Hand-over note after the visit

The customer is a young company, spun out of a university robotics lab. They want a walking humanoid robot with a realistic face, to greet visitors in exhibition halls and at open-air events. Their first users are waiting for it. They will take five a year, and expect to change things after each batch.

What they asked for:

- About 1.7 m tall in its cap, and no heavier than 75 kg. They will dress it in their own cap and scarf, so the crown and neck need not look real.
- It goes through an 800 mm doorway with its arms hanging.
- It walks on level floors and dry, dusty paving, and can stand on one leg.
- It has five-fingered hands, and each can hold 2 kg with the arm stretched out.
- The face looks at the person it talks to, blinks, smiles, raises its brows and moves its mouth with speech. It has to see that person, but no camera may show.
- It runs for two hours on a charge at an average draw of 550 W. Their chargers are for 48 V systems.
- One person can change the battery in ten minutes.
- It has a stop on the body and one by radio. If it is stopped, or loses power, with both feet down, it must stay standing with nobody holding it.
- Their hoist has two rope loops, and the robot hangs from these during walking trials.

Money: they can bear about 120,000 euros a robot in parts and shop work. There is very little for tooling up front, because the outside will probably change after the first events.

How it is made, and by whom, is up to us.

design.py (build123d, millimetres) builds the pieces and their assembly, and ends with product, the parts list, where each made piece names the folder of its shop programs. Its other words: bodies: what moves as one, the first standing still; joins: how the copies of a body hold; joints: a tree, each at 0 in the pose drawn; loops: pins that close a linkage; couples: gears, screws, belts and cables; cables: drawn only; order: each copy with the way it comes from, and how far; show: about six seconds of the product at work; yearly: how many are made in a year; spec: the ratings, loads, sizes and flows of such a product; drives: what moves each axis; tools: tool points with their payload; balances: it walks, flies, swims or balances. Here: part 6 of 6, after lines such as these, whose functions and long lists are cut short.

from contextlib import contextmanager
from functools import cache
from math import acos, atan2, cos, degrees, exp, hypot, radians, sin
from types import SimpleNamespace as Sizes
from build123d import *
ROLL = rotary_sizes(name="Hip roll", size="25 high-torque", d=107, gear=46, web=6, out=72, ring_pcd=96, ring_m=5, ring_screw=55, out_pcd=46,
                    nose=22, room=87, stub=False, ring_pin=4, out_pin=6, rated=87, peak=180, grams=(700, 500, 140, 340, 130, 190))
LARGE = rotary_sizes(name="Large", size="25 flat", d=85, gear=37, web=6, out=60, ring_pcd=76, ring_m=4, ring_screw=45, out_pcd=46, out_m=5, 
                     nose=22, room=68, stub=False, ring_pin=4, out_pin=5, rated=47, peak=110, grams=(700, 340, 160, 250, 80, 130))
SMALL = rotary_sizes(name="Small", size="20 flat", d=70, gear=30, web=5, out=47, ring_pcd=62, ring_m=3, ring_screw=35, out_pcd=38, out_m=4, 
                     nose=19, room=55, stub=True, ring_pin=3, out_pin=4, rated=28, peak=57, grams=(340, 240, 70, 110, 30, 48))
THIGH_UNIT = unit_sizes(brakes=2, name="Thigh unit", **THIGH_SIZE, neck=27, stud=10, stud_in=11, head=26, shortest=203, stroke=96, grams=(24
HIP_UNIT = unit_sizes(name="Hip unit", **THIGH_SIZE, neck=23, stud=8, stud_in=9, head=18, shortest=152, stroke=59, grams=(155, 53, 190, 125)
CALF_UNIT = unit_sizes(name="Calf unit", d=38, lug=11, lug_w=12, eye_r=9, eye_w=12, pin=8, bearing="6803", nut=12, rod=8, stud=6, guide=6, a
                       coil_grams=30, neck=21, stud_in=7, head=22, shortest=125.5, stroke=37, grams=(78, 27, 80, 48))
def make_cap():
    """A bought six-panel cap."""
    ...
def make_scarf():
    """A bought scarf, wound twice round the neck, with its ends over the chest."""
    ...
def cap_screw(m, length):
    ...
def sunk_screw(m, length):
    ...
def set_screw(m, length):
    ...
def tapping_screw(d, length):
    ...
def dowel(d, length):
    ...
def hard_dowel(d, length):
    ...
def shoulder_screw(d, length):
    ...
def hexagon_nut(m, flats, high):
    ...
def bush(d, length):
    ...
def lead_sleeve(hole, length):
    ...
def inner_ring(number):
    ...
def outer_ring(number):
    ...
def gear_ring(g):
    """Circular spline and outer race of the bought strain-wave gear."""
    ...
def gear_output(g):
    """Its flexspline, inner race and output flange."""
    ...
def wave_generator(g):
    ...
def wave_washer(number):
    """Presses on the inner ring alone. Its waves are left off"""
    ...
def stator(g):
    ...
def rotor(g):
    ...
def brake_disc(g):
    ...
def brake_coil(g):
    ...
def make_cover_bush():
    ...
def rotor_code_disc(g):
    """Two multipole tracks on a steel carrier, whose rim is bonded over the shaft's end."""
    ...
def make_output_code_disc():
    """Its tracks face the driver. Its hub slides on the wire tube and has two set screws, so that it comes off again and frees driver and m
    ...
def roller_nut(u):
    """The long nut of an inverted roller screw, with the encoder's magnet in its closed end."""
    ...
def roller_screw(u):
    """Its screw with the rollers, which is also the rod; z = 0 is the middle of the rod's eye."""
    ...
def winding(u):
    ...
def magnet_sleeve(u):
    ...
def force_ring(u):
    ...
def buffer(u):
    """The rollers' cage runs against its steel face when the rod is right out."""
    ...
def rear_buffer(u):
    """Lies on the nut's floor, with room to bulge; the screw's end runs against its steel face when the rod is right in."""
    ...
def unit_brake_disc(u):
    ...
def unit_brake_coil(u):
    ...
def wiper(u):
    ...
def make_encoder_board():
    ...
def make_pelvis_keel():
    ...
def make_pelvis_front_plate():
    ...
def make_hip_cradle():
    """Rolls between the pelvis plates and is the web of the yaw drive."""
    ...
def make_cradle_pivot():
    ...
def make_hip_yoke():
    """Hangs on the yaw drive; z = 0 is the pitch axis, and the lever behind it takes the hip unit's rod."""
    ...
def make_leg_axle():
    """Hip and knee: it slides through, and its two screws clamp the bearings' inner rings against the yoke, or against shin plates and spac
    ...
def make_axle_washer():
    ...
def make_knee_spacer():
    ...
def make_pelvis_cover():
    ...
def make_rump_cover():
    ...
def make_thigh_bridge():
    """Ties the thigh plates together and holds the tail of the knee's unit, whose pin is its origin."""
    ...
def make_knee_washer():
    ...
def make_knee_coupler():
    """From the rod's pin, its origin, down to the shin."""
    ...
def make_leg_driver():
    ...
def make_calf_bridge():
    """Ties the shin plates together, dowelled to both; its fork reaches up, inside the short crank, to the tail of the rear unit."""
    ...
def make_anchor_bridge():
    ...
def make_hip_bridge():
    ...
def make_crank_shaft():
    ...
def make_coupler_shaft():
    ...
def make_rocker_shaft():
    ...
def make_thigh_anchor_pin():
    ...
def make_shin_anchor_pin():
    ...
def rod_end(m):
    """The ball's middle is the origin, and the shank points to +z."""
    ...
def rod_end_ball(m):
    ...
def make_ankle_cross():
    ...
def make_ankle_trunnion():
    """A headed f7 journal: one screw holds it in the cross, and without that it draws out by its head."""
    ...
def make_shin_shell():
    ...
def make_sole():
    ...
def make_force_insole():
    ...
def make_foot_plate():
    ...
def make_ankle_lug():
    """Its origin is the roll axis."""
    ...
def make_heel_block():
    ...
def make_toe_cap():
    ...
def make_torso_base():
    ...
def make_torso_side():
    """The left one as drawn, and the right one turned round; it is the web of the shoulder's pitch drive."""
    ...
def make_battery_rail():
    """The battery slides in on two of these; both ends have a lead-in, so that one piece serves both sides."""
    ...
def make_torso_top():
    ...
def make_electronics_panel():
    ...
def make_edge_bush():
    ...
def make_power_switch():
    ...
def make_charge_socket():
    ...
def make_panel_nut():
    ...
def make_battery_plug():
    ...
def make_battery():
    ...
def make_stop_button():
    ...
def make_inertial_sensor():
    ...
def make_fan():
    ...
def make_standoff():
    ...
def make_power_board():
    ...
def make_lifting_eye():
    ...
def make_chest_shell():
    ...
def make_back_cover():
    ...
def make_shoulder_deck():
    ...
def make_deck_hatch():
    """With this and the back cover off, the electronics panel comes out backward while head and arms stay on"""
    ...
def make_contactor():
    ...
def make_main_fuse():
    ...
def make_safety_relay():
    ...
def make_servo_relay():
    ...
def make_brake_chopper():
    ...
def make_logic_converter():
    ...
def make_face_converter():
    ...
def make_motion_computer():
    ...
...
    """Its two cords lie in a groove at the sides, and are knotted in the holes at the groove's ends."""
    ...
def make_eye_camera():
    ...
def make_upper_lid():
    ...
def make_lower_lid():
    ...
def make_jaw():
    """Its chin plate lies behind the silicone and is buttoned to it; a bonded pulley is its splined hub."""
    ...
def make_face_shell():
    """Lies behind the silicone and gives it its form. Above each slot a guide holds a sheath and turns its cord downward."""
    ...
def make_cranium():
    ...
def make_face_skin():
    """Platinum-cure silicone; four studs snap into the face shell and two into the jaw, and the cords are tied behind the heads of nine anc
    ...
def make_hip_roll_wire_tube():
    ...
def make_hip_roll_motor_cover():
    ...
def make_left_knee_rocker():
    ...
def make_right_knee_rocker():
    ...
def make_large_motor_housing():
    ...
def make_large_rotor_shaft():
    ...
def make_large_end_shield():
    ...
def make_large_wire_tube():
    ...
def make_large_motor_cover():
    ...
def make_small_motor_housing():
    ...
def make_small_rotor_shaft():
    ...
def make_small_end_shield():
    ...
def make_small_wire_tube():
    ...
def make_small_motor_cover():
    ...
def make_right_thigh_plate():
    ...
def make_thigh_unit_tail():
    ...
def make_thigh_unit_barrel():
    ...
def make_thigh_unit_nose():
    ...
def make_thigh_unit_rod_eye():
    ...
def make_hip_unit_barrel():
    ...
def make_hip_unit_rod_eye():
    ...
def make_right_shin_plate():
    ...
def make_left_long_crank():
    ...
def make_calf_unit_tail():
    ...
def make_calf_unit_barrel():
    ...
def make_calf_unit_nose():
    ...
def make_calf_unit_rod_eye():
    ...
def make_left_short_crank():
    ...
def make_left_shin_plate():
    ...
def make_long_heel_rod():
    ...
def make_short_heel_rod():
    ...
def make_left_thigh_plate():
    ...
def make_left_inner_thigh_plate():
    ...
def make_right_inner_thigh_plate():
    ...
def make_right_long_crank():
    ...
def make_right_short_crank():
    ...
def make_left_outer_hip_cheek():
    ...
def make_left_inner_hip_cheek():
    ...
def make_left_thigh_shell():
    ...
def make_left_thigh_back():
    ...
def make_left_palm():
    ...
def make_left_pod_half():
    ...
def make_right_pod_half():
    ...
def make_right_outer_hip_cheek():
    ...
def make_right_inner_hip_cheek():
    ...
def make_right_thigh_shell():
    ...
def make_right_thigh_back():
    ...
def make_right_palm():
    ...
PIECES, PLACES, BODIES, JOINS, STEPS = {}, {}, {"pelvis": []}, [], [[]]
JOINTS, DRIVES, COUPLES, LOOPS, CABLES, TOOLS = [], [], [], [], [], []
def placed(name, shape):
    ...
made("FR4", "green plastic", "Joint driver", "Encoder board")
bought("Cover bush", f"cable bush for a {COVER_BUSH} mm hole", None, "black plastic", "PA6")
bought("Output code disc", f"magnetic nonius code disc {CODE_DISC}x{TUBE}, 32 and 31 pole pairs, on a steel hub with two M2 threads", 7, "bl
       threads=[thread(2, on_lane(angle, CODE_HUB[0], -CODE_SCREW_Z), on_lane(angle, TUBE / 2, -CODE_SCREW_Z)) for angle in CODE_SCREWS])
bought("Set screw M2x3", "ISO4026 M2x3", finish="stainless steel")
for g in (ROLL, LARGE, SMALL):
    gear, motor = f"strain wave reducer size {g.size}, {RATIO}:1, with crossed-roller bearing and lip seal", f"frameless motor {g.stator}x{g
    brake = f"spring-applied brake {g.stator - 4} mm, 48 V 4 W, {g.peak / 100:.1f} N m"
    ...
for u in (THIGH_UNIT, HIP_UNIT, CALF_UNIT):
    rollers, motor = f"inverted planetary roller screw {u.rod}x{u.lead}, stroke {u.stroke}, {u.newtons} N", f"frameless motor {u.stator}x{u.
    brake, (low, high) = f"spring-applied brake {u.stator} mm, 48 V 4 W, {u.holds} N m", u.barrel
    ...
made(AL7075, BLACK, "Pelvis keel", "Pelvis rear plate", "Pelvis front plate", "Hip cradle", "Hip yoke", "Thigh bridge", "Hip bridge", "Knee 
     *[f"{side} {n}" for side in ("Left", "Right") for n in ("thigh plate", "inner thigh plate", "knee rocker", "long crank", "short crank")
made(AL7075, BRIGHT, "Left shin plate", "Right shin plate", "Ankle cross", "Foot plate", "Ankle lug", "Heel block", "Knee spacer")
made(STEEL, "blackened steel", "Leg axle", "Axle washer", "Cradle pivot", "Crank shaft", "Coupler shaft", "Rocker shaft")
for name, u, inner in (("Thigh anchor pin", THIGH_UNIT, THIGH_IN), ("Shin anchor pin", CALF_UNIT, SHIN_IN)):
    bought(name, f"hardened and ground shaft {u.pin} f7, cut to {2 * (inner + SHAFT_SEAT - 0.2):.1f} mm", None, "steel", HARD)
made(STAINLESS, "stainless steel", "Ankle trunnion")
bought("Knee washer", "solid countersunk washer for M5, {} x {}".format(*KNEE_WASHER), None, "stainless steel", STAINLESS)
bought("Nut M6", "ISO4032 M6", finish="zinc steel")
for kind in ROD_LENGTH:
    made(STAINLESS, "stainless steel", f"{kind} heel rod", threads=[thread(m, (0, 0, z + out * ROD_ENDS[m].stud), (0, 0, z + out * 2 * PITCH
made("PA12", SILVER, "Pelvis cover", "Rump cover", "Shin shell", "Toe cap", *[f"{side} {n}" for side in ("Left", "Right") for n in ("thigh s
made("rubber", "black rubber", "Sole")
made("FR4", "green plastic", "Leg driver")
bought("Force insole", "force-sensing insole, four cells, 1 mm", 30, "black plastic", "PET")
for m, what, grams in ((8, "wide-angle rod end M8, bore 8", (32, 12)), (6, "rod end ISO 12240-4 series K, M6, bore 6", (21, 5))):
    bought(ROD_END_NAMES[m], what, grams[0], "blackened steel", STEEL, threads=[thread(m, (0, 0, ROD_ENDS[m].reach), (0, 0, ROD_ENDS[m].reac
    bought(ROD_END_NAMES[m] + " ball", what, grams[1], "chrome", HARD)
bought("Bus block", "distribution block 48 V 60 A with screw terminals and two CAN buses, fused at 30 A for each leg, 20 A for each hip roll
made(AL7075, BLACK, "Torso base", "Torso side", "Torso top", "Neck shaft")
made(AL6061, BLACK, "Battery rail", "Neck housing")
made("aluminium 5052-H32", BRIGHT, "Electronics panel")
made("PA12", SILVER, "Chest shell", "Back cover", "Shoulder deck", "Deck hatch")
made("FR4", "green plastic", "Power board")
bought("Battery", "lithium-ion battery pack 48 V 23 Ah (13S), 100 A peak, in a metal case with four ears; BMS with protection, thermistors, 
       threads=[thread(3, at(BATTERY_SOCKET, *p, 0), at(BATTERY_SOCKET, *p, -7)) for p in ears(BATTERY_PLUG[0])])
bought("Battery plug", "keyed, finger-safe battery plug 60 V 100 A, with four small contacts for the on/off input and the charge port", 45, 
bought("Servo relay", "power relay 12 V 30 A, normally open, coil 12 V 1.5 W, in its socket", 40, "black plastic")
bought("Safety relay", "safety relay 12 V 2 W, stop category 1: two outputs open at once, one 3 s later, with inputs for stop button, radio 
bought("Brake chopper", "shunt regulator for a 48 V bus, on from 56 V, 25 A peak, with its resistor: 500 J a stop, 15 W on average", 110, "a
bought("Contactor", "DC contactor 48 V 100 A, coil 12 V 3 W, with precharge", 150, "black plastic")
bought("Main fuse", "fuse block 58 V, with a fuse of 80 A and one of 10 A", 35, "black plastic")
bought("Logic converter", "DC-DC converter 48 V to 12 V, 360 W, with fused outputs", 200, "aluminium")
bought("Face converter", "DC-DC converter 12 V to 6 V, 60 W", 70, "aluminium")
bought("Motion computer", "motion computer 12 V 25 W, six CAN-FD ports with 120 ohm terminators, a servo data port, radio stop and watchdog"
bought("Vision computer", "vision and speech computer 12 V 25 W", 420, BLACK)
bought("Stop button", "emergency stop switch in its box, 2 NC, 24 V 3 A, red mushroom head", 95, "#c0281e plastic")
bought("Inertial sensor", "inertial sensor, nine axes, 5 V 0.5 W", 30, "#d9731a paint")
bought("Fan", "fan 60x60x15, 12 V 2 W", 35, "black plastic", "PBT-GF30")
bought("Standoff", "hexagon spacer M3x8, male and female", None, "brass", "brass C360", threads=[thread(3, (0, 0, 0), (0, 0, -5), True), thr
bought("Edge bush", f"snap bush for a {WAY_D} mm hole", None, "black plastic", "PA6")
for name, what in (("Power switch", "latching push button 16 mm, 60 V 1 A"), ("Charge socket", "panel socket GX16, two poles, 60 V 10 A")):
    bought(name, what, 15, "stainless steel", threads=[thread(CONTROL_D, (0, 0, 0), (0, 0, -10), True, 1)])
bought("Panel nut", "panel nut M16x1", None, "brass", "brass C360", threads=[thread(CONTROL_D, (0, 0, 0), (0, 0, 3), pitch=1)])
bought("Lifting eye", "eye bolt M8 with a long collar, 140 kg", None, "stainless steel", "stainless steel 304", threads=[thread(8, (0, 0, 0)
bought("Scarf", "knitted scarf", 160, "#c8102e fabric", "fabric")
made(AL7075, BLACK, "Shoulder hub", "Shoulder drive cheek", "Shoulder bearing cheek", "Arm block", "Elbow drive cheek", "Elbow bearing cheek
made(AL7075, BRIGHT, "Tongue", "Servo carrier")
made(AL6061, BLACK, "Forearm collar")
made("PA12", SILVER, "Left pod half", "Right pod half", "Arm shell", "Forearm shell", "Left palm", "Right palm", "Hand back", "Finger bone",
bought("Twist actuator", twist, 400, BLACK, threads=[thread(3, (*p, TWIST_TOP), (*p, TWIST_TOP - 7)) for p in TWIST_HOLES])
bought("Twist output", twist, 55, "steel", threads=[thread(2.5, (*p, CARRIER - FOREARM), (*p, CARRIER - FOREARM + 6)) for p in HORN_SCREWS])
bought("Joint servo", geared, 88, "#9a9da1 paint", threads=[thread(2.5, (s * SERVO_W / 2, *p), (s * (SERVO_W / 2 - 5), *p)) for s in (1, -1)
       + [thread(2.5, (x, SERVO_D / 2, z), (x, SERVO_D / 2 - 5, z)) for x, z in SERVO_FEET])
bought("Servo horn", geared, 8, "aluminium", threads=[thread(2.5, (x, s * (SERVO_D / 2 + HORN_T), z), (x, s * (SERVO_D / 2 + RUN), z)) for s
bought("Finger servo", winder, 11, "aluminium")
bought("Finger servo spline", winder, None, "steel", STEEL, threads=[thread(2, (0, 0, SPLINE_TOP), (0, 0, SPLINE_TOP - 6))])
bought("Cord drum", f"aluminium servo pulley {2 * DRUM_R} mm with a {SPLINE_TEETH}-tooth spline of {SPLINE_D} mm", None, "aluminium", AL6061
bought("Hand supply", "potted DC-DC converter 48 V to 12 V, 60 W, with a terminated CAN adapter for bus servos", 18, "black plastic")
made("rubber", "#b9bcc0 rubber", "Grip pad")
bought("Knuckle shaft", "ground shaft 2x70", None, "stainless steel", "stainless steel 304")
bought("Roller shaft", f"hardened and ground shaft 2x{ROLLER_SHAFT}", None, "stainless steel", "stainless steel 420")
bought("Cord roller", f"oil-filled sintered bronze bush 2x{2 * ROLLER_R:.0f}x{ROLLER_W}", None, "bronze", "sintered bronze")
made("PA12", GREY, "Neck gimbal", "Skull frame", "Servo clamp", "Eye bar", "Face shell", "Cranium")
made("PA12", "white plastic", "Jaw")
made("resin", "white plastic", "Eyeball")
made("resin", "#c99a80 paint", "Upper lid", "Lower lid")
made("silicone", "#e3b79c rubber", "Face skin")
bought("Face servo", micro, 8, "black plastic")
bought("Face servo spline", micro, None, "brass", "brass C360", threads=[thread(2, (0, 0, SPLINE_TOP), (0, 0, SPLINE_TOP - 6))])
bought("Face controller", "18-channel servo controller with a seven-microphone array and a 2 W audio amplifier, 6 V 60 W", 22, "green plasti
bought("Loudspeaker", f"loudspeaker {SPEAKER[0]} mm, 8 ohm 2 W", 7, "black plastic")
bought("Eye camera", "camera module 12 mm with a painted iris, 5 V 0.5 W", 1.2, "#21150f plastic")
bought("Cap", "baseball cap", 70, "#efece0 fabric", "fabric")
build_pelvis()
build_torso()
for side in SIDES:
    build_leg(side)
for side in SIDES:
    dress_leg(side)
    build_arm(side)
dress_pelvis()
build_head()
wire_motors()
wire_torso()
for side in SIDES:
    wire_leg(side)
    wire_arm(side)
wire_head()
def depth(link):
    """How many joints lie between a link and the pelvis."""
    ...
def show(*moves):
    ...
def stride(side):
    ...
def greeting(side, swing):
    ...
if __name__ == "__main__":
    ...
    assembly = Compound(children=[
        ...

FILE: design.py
        *placed("Hip roll gear output", gear_output(ROLL)),  # Hip roll gear output
        *placed("Cap screw M5x55", cap_screw(5, 55)),  # Cap screw M5x55
        *placed("Dowel 6x10", hard_dowel(6, 10)),  # Dowel 6x10
        *placed("Hip roll wire tube", make_hip_roll_wire_tube()),  # Hip roll wire tube
        *placed("Output code disc", make_output_code_disc()),  # Output code disc
        *placed("Set screw M2x3", set_screw(2, 3)),  # Set screw M2x3
        *placed("Hip roll motor cover", make_hip_roll_motor_cover()),  # Hip roll motor cover
        *placed("Cover bush", make_cover_bush()),  # Cover bush
        *placed("Countersunk screw M3x25", sunk_screw(3, 25)),  # Countersunk screw M3x25
        *placed("Hip cradle", make_hip_cradle()),  # Hip cradle
        *placed("Countersunk screw M5x20", sunk_screw(5, 20)),  # Countersunk screw M5x20
        *placed("Cradle pivot", make_cradle_pivot()),  # Cradle pivot
        *placed("Large motor housing", make_large_motor_housing()),  # Large motor housing
        *placed("Large stator", stator(LARGE)),  # Large stator
        *placed("Large rotor shaft", make_large_rotor_shaft()),  # Large rotor shaft
        *placed("Large rotor", rotor(LARGE)),  # Large rotor
        *placed("Large brake disc", brake_disc(LARGE)),  # Large brake disc
        *placed("Large wave generator", wave_generator(LARGE)),  # Large wave generator
        *placed("Large end shield", make_large_end_shield()),  # Large end shield
        *placed("Large brake coil", brake_coil(LARGE)),  # Large brake coil
        *placed("Large rotor code disc", rotor_code_disc(LARGE)),  # Large rotor code disc
        *placed("Large gear ring", gear_ring(LARGE)),  # Large gear ring
        *placed("Large gear output", gear_output(LARGE)),  # Large gear output
        *placed("Cap screw M4x45", cap_screw(4, 45)),  # Cap screw M4x45
        *placed("Dowel 5x10", hard_dowel(5, 10)),  # Dowel 5x10
        *placed("Large wire tube", make_large_wire_tube()),  # Large wire tube
        *placed("Large motor cover", make_large_motor_cover()),  # Large motor cover
        *placed("Hip yoke", make_hip_yoke()),  # Hip yoke
        *placed("Pelvis keel", make_pelvis_keel()),  # Pelvis keel
        *placed("Cap screw M6x18", cap_screw(6, 18)),  # Cap screw M6x18
        *placed("Pelvis front plate", make_pelvis_front_plate()),  # Pelvis front plate
        *placed("Bearing 6903 outer", outer_ring("6903")),  # Bearing 6903 outer
        *placed("Bearing 6903 inner", inner_ring("6903")),  # Bearing 6903 inner
        *placed("Countersunk screw M6x20", sunk_screw(6, 20)),  # Countersunk screw M6x20
        *placed("Torso base", make_torso_base()),  # Torso base
        *placed("Torso side", make_torso_side()),  # Torso side
        *placed("Battery rail", make_battery_rail()),  # Battery rail
        *placed("Small motor housing", make_small_motor_housing()),  # Small motor housing
        *placed("Bearing 6804 outer", outer_ring("6804")),  # Bearing 6804 outer
        *placed("Bearing 6804 inner", inner_ring("6804")),  # Bearing 6804 inner
        *placed("Wave washer 6804", wave_washer("6804")),  # Wave washer 6804
        *placed("Small stator", stator(SMALL)),  # Small stator
        *placed("Small rotor shaft", make_small_rotor_shaft()),  # Small rotor shaft
        *placed("Small rotor", rotor(SMALL)),  # Small rotor
        *placed("Small brake disc", brake_disc(SMALL)),  # Small brake disc
        *placed("Small wave generator", wave_generator(SMALL)),  # Small wave generator
        *placed("Small end shield", make_small_end_shield()),  # Small end shield
        *placed("Small brake coil", brake_coil(SMALL)),  # Small brake coil
        *placed("Small rotor code disc", rotor_code_disc(SMALL)),  # Small rotor code disc
        *placed("Dowel 3x10", hard_dowel(3, 10)),  # Dowel 3x10
        *placed("Small gear ring", gear_ring(SMALL)),  # Small gear ring
        *placed("Small gear output", gear_output(SMALL)),  # Small gear output
        *placed("Cap screw M3x35", cap_screw(3, 35)),  # Cap screw M3x35
        *placed("Small wire tube", make_small_wire_tube()),  # Small wire tube
        *placed("Small motor cover", make_small_motor_cover()),  # Small motor cover
        *placed("Lead sleeve 13x7.5", lead_sleeve(13, 7.5)),  # Lead sleeve 13x7.5
        *placed("Countersunk screw M4x16", sunk_screw(4, 16)),  # Countersunk screw M4x16
        *placed("Inertial sensor", make_inertial_sensor()),  # Inertial sensor
        *placed("Battery", make_battery()),  # Battery
        *placed("Battery plug", make_battery_plug()),  # Battery plug
        *placed("Cap screw M4x12", cap_screw(4, 12)),  # Cap screw M4x12
        *placed("Electronics panel", make_electronics_panel()),  # Electronics panel
        *placed("Edge bush", make_edge_bush()),  # Edge bush
        *placed("Contactor", make_contactor()),  # Contactor
        *placed("Cap screw M3x6", cap_screw(3, 6)),  # Cap screw M3x6
        *placed("Main fuse", make_main_fuse()),  # Main fuse
        *placed("Logic converter", make_logic_converter()),  # Logic converter
        *placed("Motion computer", make_motion_computer()),  # Motion computer
        *placed("Face converter", make_face_converter()),  # Face converter
        *placed("Cap screw M3x5", cap_screw(3, 5)),  # Cap screw M3x5
        *placed("Stop button", make_stop_button()),  # Stop button
        *placed("Vision computer", make_vision_computer()),  # Vision computer
        *placed("Safety relay", make_safety_relay()),  # Safety relay
        *placed("Brake chopper", make_brake_chopper()),  # Brake chopper
        *placed("Servo relay", make_servo_relay()),  # Servo relay
        *placed("Fan", make_fan()),  # Fan
        *placed("Cap screw M3x18", cap_screw(3, 18)),  # Cap screw M3x18
        *placed("Standoff", make_standoff()),  # Standoff
        *placed("Power board", make_power_board()),  # Power board
        *placed("Torso top", make_torso_top()),  # Torso top
        *placed("Joint servo", make_joint_servo()),  # Joint servo
        *placed("Servo horn", make_servo_horn()),  # Servo horn
        *placed("Cap screw M2.5x12", cap_screw(2.5, 12)),  # Cap screw M2.5x12
        *placed("Neck housing", make_neck_housing()),  # Neck housing
        *placed("Neck shaft", make_neck_shaft()),  # Neck shaft

        *placed("Cap screw M2.5x16", cap_screw(2.5, 16)),  # Cap screw M2.5x16
        *placed("Chest shell", make_chest_shell()),  # Chest shell
        *placed("Back cover", make_back_cover()),  # Back cover
        *placed("Power switch", make_power_switch()),  # Power switch
        *placed("Panel nut", make_panel_nut()),  # Panel nut
        *placed("Charge socket", make_charge_socket()),  # Charge socket
        *placed("Shoulder deck", make_shoulder_deck()),  # Shoulder deck
        *placed("Deck hatch", make_deck_hatch()),  # Deck hatch
        *placed("Lifting eye", make_lifting_eye()),  # Lifting eye
        *placed("Right thigh plate", make_right_thigh_plate()),  # Right thigh plate
        *placed("Left inner thigh plate", make_left_inner_thigh_plate()),  # Left inner thigh plate
        *placed("Right inner thigh plate", make_right_inner_thigh_plate()),  # Right inner thigh plate
        *placed("Hip bridge", make_hip_bridge()),  # Hip bridge
        *placed("Full-complement bearing 6903 outer", outer_ring("6903")),  # Full-complement bearing 6903 outer
        *placed("Full-complement bearing 6903 inner", inner_ring("6903")),  # Full-complement bearing 6903 inner
        *placed("Leg driver", make_leg_driver()),  # Leg driver
        *placed("Thigh bridge", make_thigh_bridge()),  # Thigh bridge
        *placed("Rocker shaft", make_rocker_shaft()),  # Rocker shaft
        *placed("Countersunk screw M5x16", sunk_screw(5, 16)),  # Countersunk screw M5x16
        *placed("Thigh unit tail", make_thigh_unit_tail()),  # Thigh unit tail
        *placed("Bush 10x20", bush(10, 20)),  # Bush 10x20
        *placed("Lead sleeve 3.6x13", lead_sleeve(3.6, 13)),  # Lead sleeve 3.6x13
        *placed("Encoder board", make_encoder_board()),  # Encoder board
        *placed("Thigh unit force ring", force_ring(THIGH_UNIT)),  # Thigh unit force ring
        *placed("Four-point bearing 6805 outer", outer_ring("6805")),  # Four-point bearing 6805 outer
        *placed("Four-point bearing 6805 inner", inner_ring("6805")),  # Four-point bearing 6805 inner
        *placed("Thigh unit roller nut", roller_nut(THIGH_UNIT)),  # Thigh unit roller nut
        *placed("Thigh unit roller screw", roller_screw(THIGH_UNIT)),  # Thigh unit roller screw
        *placed("Thigh unit magnet sleeve", magnet_sleeve(THIGH_UNIT)),  # Thigh unit magnet sleeve
        *placed("Thigh unit barrel", make_thigh_unit_barrel()),  # Thigh unit barrel
        *placed("Lead sleeve 5.5x3", lead_sleeve(5.5, 3)),  # Lead sleeve 5.5x3
        *placed("Lead sleeve 2.2x3", lead_sleeve(2.2, 3)),  # Lead sleeve 2.2x3
        *placed("Lead sleeve 2.2x14.5", lead_sleeve(2.2, 14.5)),  # Lead sleeve 2.2x14.5
        *placed("Thigh unit winding", winding(THIGH_UNIT)),  # Thigh unit winding
        *placed("Thigh unit nose", make_thigh_unit_nose()),  # Thigh unit nose
        *placed("Bush 12x10", bush(12, 10)),  # Bush 12x10
        *placed("Thigh unit wiper", wiper(THIGH_UNIT)),  # Thigh unit wiper
        *placed("Lead sleeve 2.2x5.5", lead_sleeve(2.2, 5.5)),  # Lead sleeve 2.2x5.5
        *placed("Thigh unit buffer", buffer(THIGH_UNIT)),  # Thigh unit buffer
        *placed("Thigh unit rear buffer", rear_buffer(THIGH_UNIT)),  # Thigh unit rear buffer
        *placed("Thigh unit brake coil", unit_brake_coil(THIGH_UNIT)),  # Thigh unit brake coil
        *placed("Thigh unit brake disc", unit_brake_disc(THIGH_UNIT)),  # Thigh unit brake disc
        *placed("Thigh unit rod eye", make_thigh_unit_rod_eye()),  # Thigh unit rod eye
        *placed("Hip unit roller nut", roller_nut(HIP_UNIT)),  # Hip unit roller nut
        *placed("Hip unit roller screw", roller_screw(HIP_UNIT)),  # Hip unit roller screw
        *placed("Hip unit magnet sleeve", magnet_sleeve(HIP_UNIT)),  # Hip unit magnet sleeve
        *placed("Hip unit barrel", make_hip_unit_barrel()),  # Hip unit barrel
        *placed("Hip unit winding", winding(HIP_UNIT)),  # Hip unit winding
        *placed("Hip unit rod eye", make_hip_unit_rod_eye()),  # Hip unit rod eye
        *placed("Right knee rocker", make_right_knee_rocker()),  # Right knee rocker
        *placed("Bush 10x8", bush(10, 8)),  # Bush 10x8
        *placed("Right shin plate", make_right_shin_plate()),  # Right shin plate
        *placed("Bush 12x8", bush(12, 8)),  # Bush 12x8
        *placed("Calf bridge", make_calf_bridge()),  # Calf bridge
        *placed("Coupler shaft", make_coupler_shaft()),  # Coupler shaft
        *placed("Crank shaft", make_crank_shaft()),  # Crank shaft
        *placed("Left long crank", make_left_long_crank()),  # Left long crank
        *placed("Calf unit tail", make_calf_unit_tail()),  # Calf unit tail
        *placed("Bush 8x12", bush(8, 12)),  # Bush 8x12
        *placed("Lead sleeve 3.6x7", lead_sleeve(3.6, 7)),  # Lead sleeve 3.6x7
        *placed("Lead sleeve 2.2x8.5", lead_sleeve(2.2, 8.5)),  # Lead sleeve 2.2x8.5
        *placed("Calf unit force ring", force_ring(CALF_UNIT)),  # Calf unit force ring
        *placed("Four-point bearing 6803 outer", outer_ring("6803")),  # Four-point bearing 6803 outer
        *placed("Four-point bearing 6803 inner", inner_ring("6803")),  # Four-point bearing 6803 inner
        *placed("Calf unit roller nut", roller_nut(CALF_UNIT)),  # Calf unit roller nut
        *placed("Calf unit roller screw", roller_screw(CALF_UNIT)),  # Calf unit roller screw
        *placed("Calf unit magnet sleeve", magnet_sleeve(CALF_UNIT)),  # Calf unit magnet sleeve
        *placed("Calf unit barrel", make_calf_unit_barrel()),  # Calf unit barrel
        *placed("Calf unit winding", winding(CALF_UNIT)),  # Calf unit winding
        *placed("Calf unit nose", make_calf_unit_nose()),  # Calf unit nose
        *placed("Bush 8x6", bush(8, 6)),  # Bush 8x6
        *placed("Calf unit wiper", wiper(CALF_UNIT)),  # Calf unit wiper
        *placed("Calf unit buffer", buffer(CALF_UNIT)),  # Calf unit buffer
        *placed("Calf unit rear buffer", rear_buffer(CALF_UNIT)),  # Calf unit rear buffer
        *placed("Calf unit brake coil", unit_brake_coil(CALF_UNIT)),  # Calf unit brake coil
        *placed("Calf unit brake disc", unit_brake_disc(CALF_UNIT)),  # Calf unit brake disc
        *placed("Calf unit rod eye", make_calf_unit_rod_eye()),  # Calf unit rod eye
        *placed("Shoulder screw 8x30", shoulder_screw(8, 30)),  # Shoulder screw 8x30
        *placed("Shoulder screw 8x25", shoulder_screw(8, 25)),  # Shoulder screw 8x25
        *placed("Nut M6", hexagon_nut(6, 10, 5.2)),  # Nut M6
        *placed("Anchor bridge", make_anchor_bridge()),  # Anchor bridge
        *placed("Left short crank", make_left_short_crank()),  # Left short crank
        *placed("Shin anchor pin", make_shin_anchor_pin()),  # Shin anchor pin
        *placed("Knee coupler", make_knee_coupler()),  # Knee coupler
        *placed("Bush 10x12", bush(10, 12)),  # Bush 10x12
        *placed("Knee spacer", make_knee_spacer()),  # Knee spacer
        *placed("Left shin plate", make_left_shin_plate()),  # Left shin plate
        *placed("Ankle cross", make_ankle_cross()),  # Ankle cross
        *placed("Ankle lug", make_ankle_lug()),  # Ankle lug
        *placed("Ankle trunnion", make_ankle_trunnion()),  # Ankle trunnion
        *placed("Countersunk screw M5x25", sunk_screw(5, 25)),  # Countersunk screw M5x25
        *placed("Foot plate", make_foot_plate()),  # Foot plate
        *placed("Lead sleeve 5.5x10", lead_sleeve(5.5, 10)),  # Lead sleeve 5.5x10
        *placed("Heel block", make_heel_block()),  # Heel block
        *placed("Toe cap", make_toe_cap()),  # Toe cap
        *placed("Tapping screw 2.9x13", tapping_screw(2.9, 13)),  # Tapping screw 2.9x13
        *placed("Force insole", make_force_insole()),  # Force insole
        *placed("Sole", make_sole()),  # Sole
        *placed("Countersunk screw M5x30", sunk_screw(5, 30)),  # Countersunk screw M5x30
        *placed("Long heel rod", make_long_heel_rod()),  # Long heel rod
        *placed("Rod end", rod_end(8)),  # Rod end
        *placed("Rod end ball", rod_end_ball(8)),  # Rod end ball
        *placed("Slim rod end", rod_end(6)),  # Slim rod end
        *placed("Slim rod end ball", rod_end_ball(6)),  # Slim rod end ball
        *placed("Cap screw M6x16", cap_screw(6, 16)),  # Cap screw M6x16
        *placed("Cap screw M8x25", cap_screw(8, 25)),  # Cap screw M8x25
        *placed("Short heel rod", make_short_heel_rod()),  # Short heel rod
        *placed("Thigh anchor pin", make_thigh_anchor_pin()),  # Thigh anchor pin
        *placed("Left knee rocker", make_left_knee_rocker()),  # Left knee rocker
        *placed("Left thigh plate", make_left_thigh_plate()),  # Left thigh plate
        *placed("Leg axle", make_leg_axle()),  # Leg axle
        *placed("Axle washer", make_axle_washer()),  # Axle washer
        *placed("Knee washer", make_knee_washer()),  # Knee washer
        *placed("Countersunk screw M6x16", sunk_screw(6, 16)),  # Countersunk screw M6x16
        *placed("Shoulder screw 10x50", shoulder_screw(10, 50)),  # Shoulder screw 10x50
        *placed("Right long crank", make_right_long_crank()),  # Right long crank
        *placed("Right short crank", make_right_short_crank()),  # Right short crank
        *placed("Shin shell", make_shin_shell()),  # Shin shell
        *placed("Left outer hip cheek", make_left_outer_hip_cheek()),  # Left outer hip cheek
        *placed("Left inner hip cheek", make_left_inner_hip_cheek()),  # Left inner hip cheek
        *placed("Left thigh shell", make_left_thigh_shell()),  # Left thigh shell
        *placed("Left thigh back", make_left_thigh_back()),  # Left thigh back
        *placed("Shoulder hub", make_shoulder_hub()),  # Shoulder hub
        *placed("Countersunk screw M4x50", sunk_screw(4, 50)),  # Countersunk screw M4x50
        *placed("Shoulder drive cheek", make_shoulder_drive_cheek()),  # Shoulder drive cheek
        *placed("Arm block", make_arm_block()),  # Arm block
        *placed("Tongue", make_tongue()),  # Tongue
        *placed("Lead sleeve 13x4.5", lead_sleeve(13, 4.5)),  # Lead sleeve 13x4.5
        *placed("Elbow drive cheek", make_elbow_drive_cheek()),  # Elbow drive cheek
        *placed("Countersunk screw M4x12", sunk_screw(4, 12)),  # Countersunk screw M4x12
        *placed("Forearm collar", make_forearm_collar()),  # Forearm collar
        *placed("Lead sleeve 5.5x5", lead_sleeve(5.5, 5)),  # Lead sleeve 5.5x5
        *placed("Lead sleeve 13x8", lead_sleeve(13, 8)),  # Lead sleeve 13x8
        *placed("Twist actuator", make_twist_actuator()),  # Twist actuator
        *placed("Twist output", make_twist_output()),  # Twist output
        *placed("Countersunk screw M3x10", sunk_screw(3, 10)),  # Countersunk screw M3x10
        *placed("Servo carrier", make_servo_carrier()),  # Servo carrier
        *placed("Cap screw M2.5x10", cap_screw(2.5, 10)),  # Cap screw M2.5x10
        *placed("Hand supply", make_hand_supply()),  # Hand supply
        *placed("Cap screw M2.5x8", cap_screw(2.5, 8)),  # Cap screw M2.5x8
        *placed("Forearm shell", make_forearm_shell()),  # Forearm shell
        *placed("Tapping screw 2.2x6.5", tapping_screw(2.2, 6.5)),  # Tapping screw 2.2x6.5
        *placed("Left palm", make_left_palm()),  # Left palm
        *placed("Grip pad", make_grip_pad()),  # Grip pad
        *placed("Finger servo", make_finger_servo()),  # Finger servo
        *placed("Finger servo spline", make_finger_servo_spline()),  # Finger servo spline
        *placed("Cord drum", make_cord_drum()),  # Cord drum
        *placed("Finger bone", make_finger_bone()),  # Finger bone
        *placed("Fingertip", make_fingertip()),  # Fingertip
        *placed("Pin 2x16", dowel(2, 16)),  # Pin 2x16
        *placed("Knuckle shaft", make_knuckle_shaft()),  # Knuckle shaft
        *placed("Cord roller", make_cord_roller()),  # Cord roller
        *placed("Roller shaft", make_roller_shaft()),  # Roller shaft
        *placed("Pin 2x20", dowel(2, 20)),  # Pin 2x20
        *placed("Hand back", make_hand_back()),  # Hand back
        *placed("Cap screw M2.5x6", cap_screw(2.5, 6)),  # Cap screw M2.5x6
        *placed("Elbow bearing cheek", make_elbow_bearing_cheek()),  # Elbow bearing cheek
        *placed("Bearing 6803 outer", outer_ring("6803")),  # Bearing 6803 outer
        *placed("Bearing 6803 inner", inner_ring("6803")),  # Bearing 6803 inner
        *placed("Arm shell", make_arm_shell()),  # Arm shell
        *placed("Shoulder bearing cheek", make_shoulder_bearing_cheek()),  # Shoulder bearing cheek
        *placed("Left pod half", make_left_pod_half()),  # Left pod half
        *placed("Right pod half", make_right_pod_half()),  # Right pod half
        *placed("Right outer hip cheek", make_right_outer_hip_cheek()),  # Right outer hip cheek
        *placed("Right inner hip cheek", make_right_inner_hip_cheek()),  # Right inner hip cheek
        *placed("Right thigh shell", make_right_thigh_shell()),  # Right thigh shell
        *placed("Right thigh back", make_right_thigh_back()),  # Right thigh back
        *placed("Right palm", make_right_palm()),  # Right palm
        *placed("Pelvis cover", make_pelvis_cover()),  # Pelvis cover
        *placed("Rump cover", make_rump_cover()),  # Rump cover
        *placed("Skull frame", make_skull_frame()),  # Skull frame
        *placed("Loudspeaker", make_loudspeaker()),  # Loudspeaker
        *placed("Face servo", make_face_servo()),  # Face servo
        *placed("Face servo spline", make_face_servo_spline()),  # Face servo spline
        *placed("Servo clamp", make_servo_clamp()),  # Servo clamp
        *placed("Tapping screw 2.2x9.5", tapping_screw(2.2, 9.5)),  # Tapping screw 2.2x9.5
        *placed("Face controller", make_face_controller()),  # Face controller
        *placed("Tapping screw 2.9x9.5", tapping_screw(2.9, 9.5)),  # Tapping screw 2.9x9.5
        *placed("Jaw", make_jaw()),  # Jaw
        *placed("Pin 3x8", dowel(3, 8)),  # Pin 3x8
        *placed("Eye bar", make_eye_bar()),  # Eye bar
        *placed("Eyeball", make_eyeball()),  # Eyeball
        *placed("Pin 2x24", dowel(2, 24)),  # Pin 2x24
        *placed("Eye camera", make_eye_camera()),  # Eye camera
        *placed("Lower lid", make_lower_lid()),  # Lower lid
        *placed("Upper lid", make_upper_lid()),  # Upper lid
        *placed("Pin 3x12", dowel(3, 12)),  # Pin 3x12
        *placed("Face shell", make_face_shell()),  # Face shell
        *placed("Neck gimbal", make_neck_gimbal()),  # Neck gimbal
        *placed("Cranium", make_cranium()),  # Cranium
        *placed("Face skin", make_face_skin()),  # Face skin
        *placed("Cap", make_cap()),  # Cap
        *placed("Scarf", make_scarf()),  # Scarf
    ])

product = {
    "name": "Jingchu I humanoid robot",
    "yearly": 5,
    "pieces": {name: piece for name, piece in PIECES.items() if name in PLACES},
    "bodies": BODIES, "joins": JOINS, "joints": sorted(JOINTS, key=lambda joint: depth(joint["moves"])), "drives": DRIVES, "couples": COUPLES, "loops": LOOPS, "tools": TOOLS,
    # The battery's BMS switches the pack on from the power switch, and is charged through the socket beside it. All of its leads end in one plug on its front, which is bare once the chest shell is off.
    # 48 V drive rail, 80 A: battery, main fuse, contactor, power board. Its fuses feed the waist (15 A), each arm (15 A) and the pelvis's bus block (60 A; from there 30 A a leg, 20 A a hip roll, 15 A a hip yaw).
    #   The brake chopper hangs on this rail behind the contactor, and takes the drives' braking energy when the pack is full or cut off.
    #   Rotary joints: motor, brake and both encoders on the Joint driver in each cover, which bears 19.5 A; 48 V and CAN come by one cable, and go on from its second socket to the arm's next drive.
    #   At peak torque and full speed a hip roll draws 17 A, a hip yaw 13 A, the waist 10 A and an arm drive 5.3 A; a whole arm draws 13 A at its ratings, and the computer keeps it under 15 A.
    #   Linear units (thigh 11 A rated, 25 A peak in the phases): hip and knee on the inner Leg driver, both calf units and the insole on the outer one; each leg's drivers share 30 A.
    #   Each unit has a motor lead, a brake lead to its own switch on the driver (the knee's two coils share one), and a sensor lead for its force rings and its turn-counting encoder, which knows the stroke at switch-on.
    #   The arm's bus ends in the twist actuator, which has its own driver, and the hand supply (12 V, 5 A) for wrist and finger servos.
    # Five CAN buses leave the motion computer: waist and arms through the power board, and one for each hip and leg by a cable of their own through the waist to the bus block.
    #   Each ends in 120 ohm at the computer and at its last node: the hand supply, or the waist's driver and the outer Leg driver, whose solder jumpers are closed.
    # 12 V logic rail, 30 A: battery, the fuse block's 10 A fuse, logic converter. It feeds both computers, fans, inertial sensor and safety relay, and through the servo relay the neck servos (9 A) and the face converter.
    # Stop button, radio stop and watchdog all trip the safety relay. At once it drops the servo relay, so that neck and face are dead, and tells the motion computer, which halts the robot on both feet;
    #   a driver that hears nothing on CAN closes its brakes. 3 s later, whatever the computer does, the contactor opens, and stays open until the button is released and a reset is given.
    # 6 V face rail, 10 A: face converter, face controller, 17 face servos, loudspeaker. The eye cameras and the controller's microphones and amplifier are on the vision computer's USB.
    "cables": CABLES,
    "order": STEPS[0],
    "balances": True,
    "spec": {"grams": 65000, "size": [None, None, 1700], "volts": 48, "watts": 550, "run_hours": 2},
    "show": show((1.1, stride(1)), (1.2, stride(-1)),
                 (1.5, greeting(-1, 20) | greeting(1, 20) | {"neck yaw": 25, "neck pitch": -6, "neck roll": 5, "left eye turn": 15, "right eye turn": 15, "eye tilt": -5, "jaw": 7}),
                 (0.9, greeting(-1, -20) | greeting(1, -20) | {"neck yaw": -15, "neck pitch": 8, "left upper lid": 40, "right upper lid": 40, "left mouth corner": 50, "right mouth corner": 50}),
                 (1.3, {})),
}
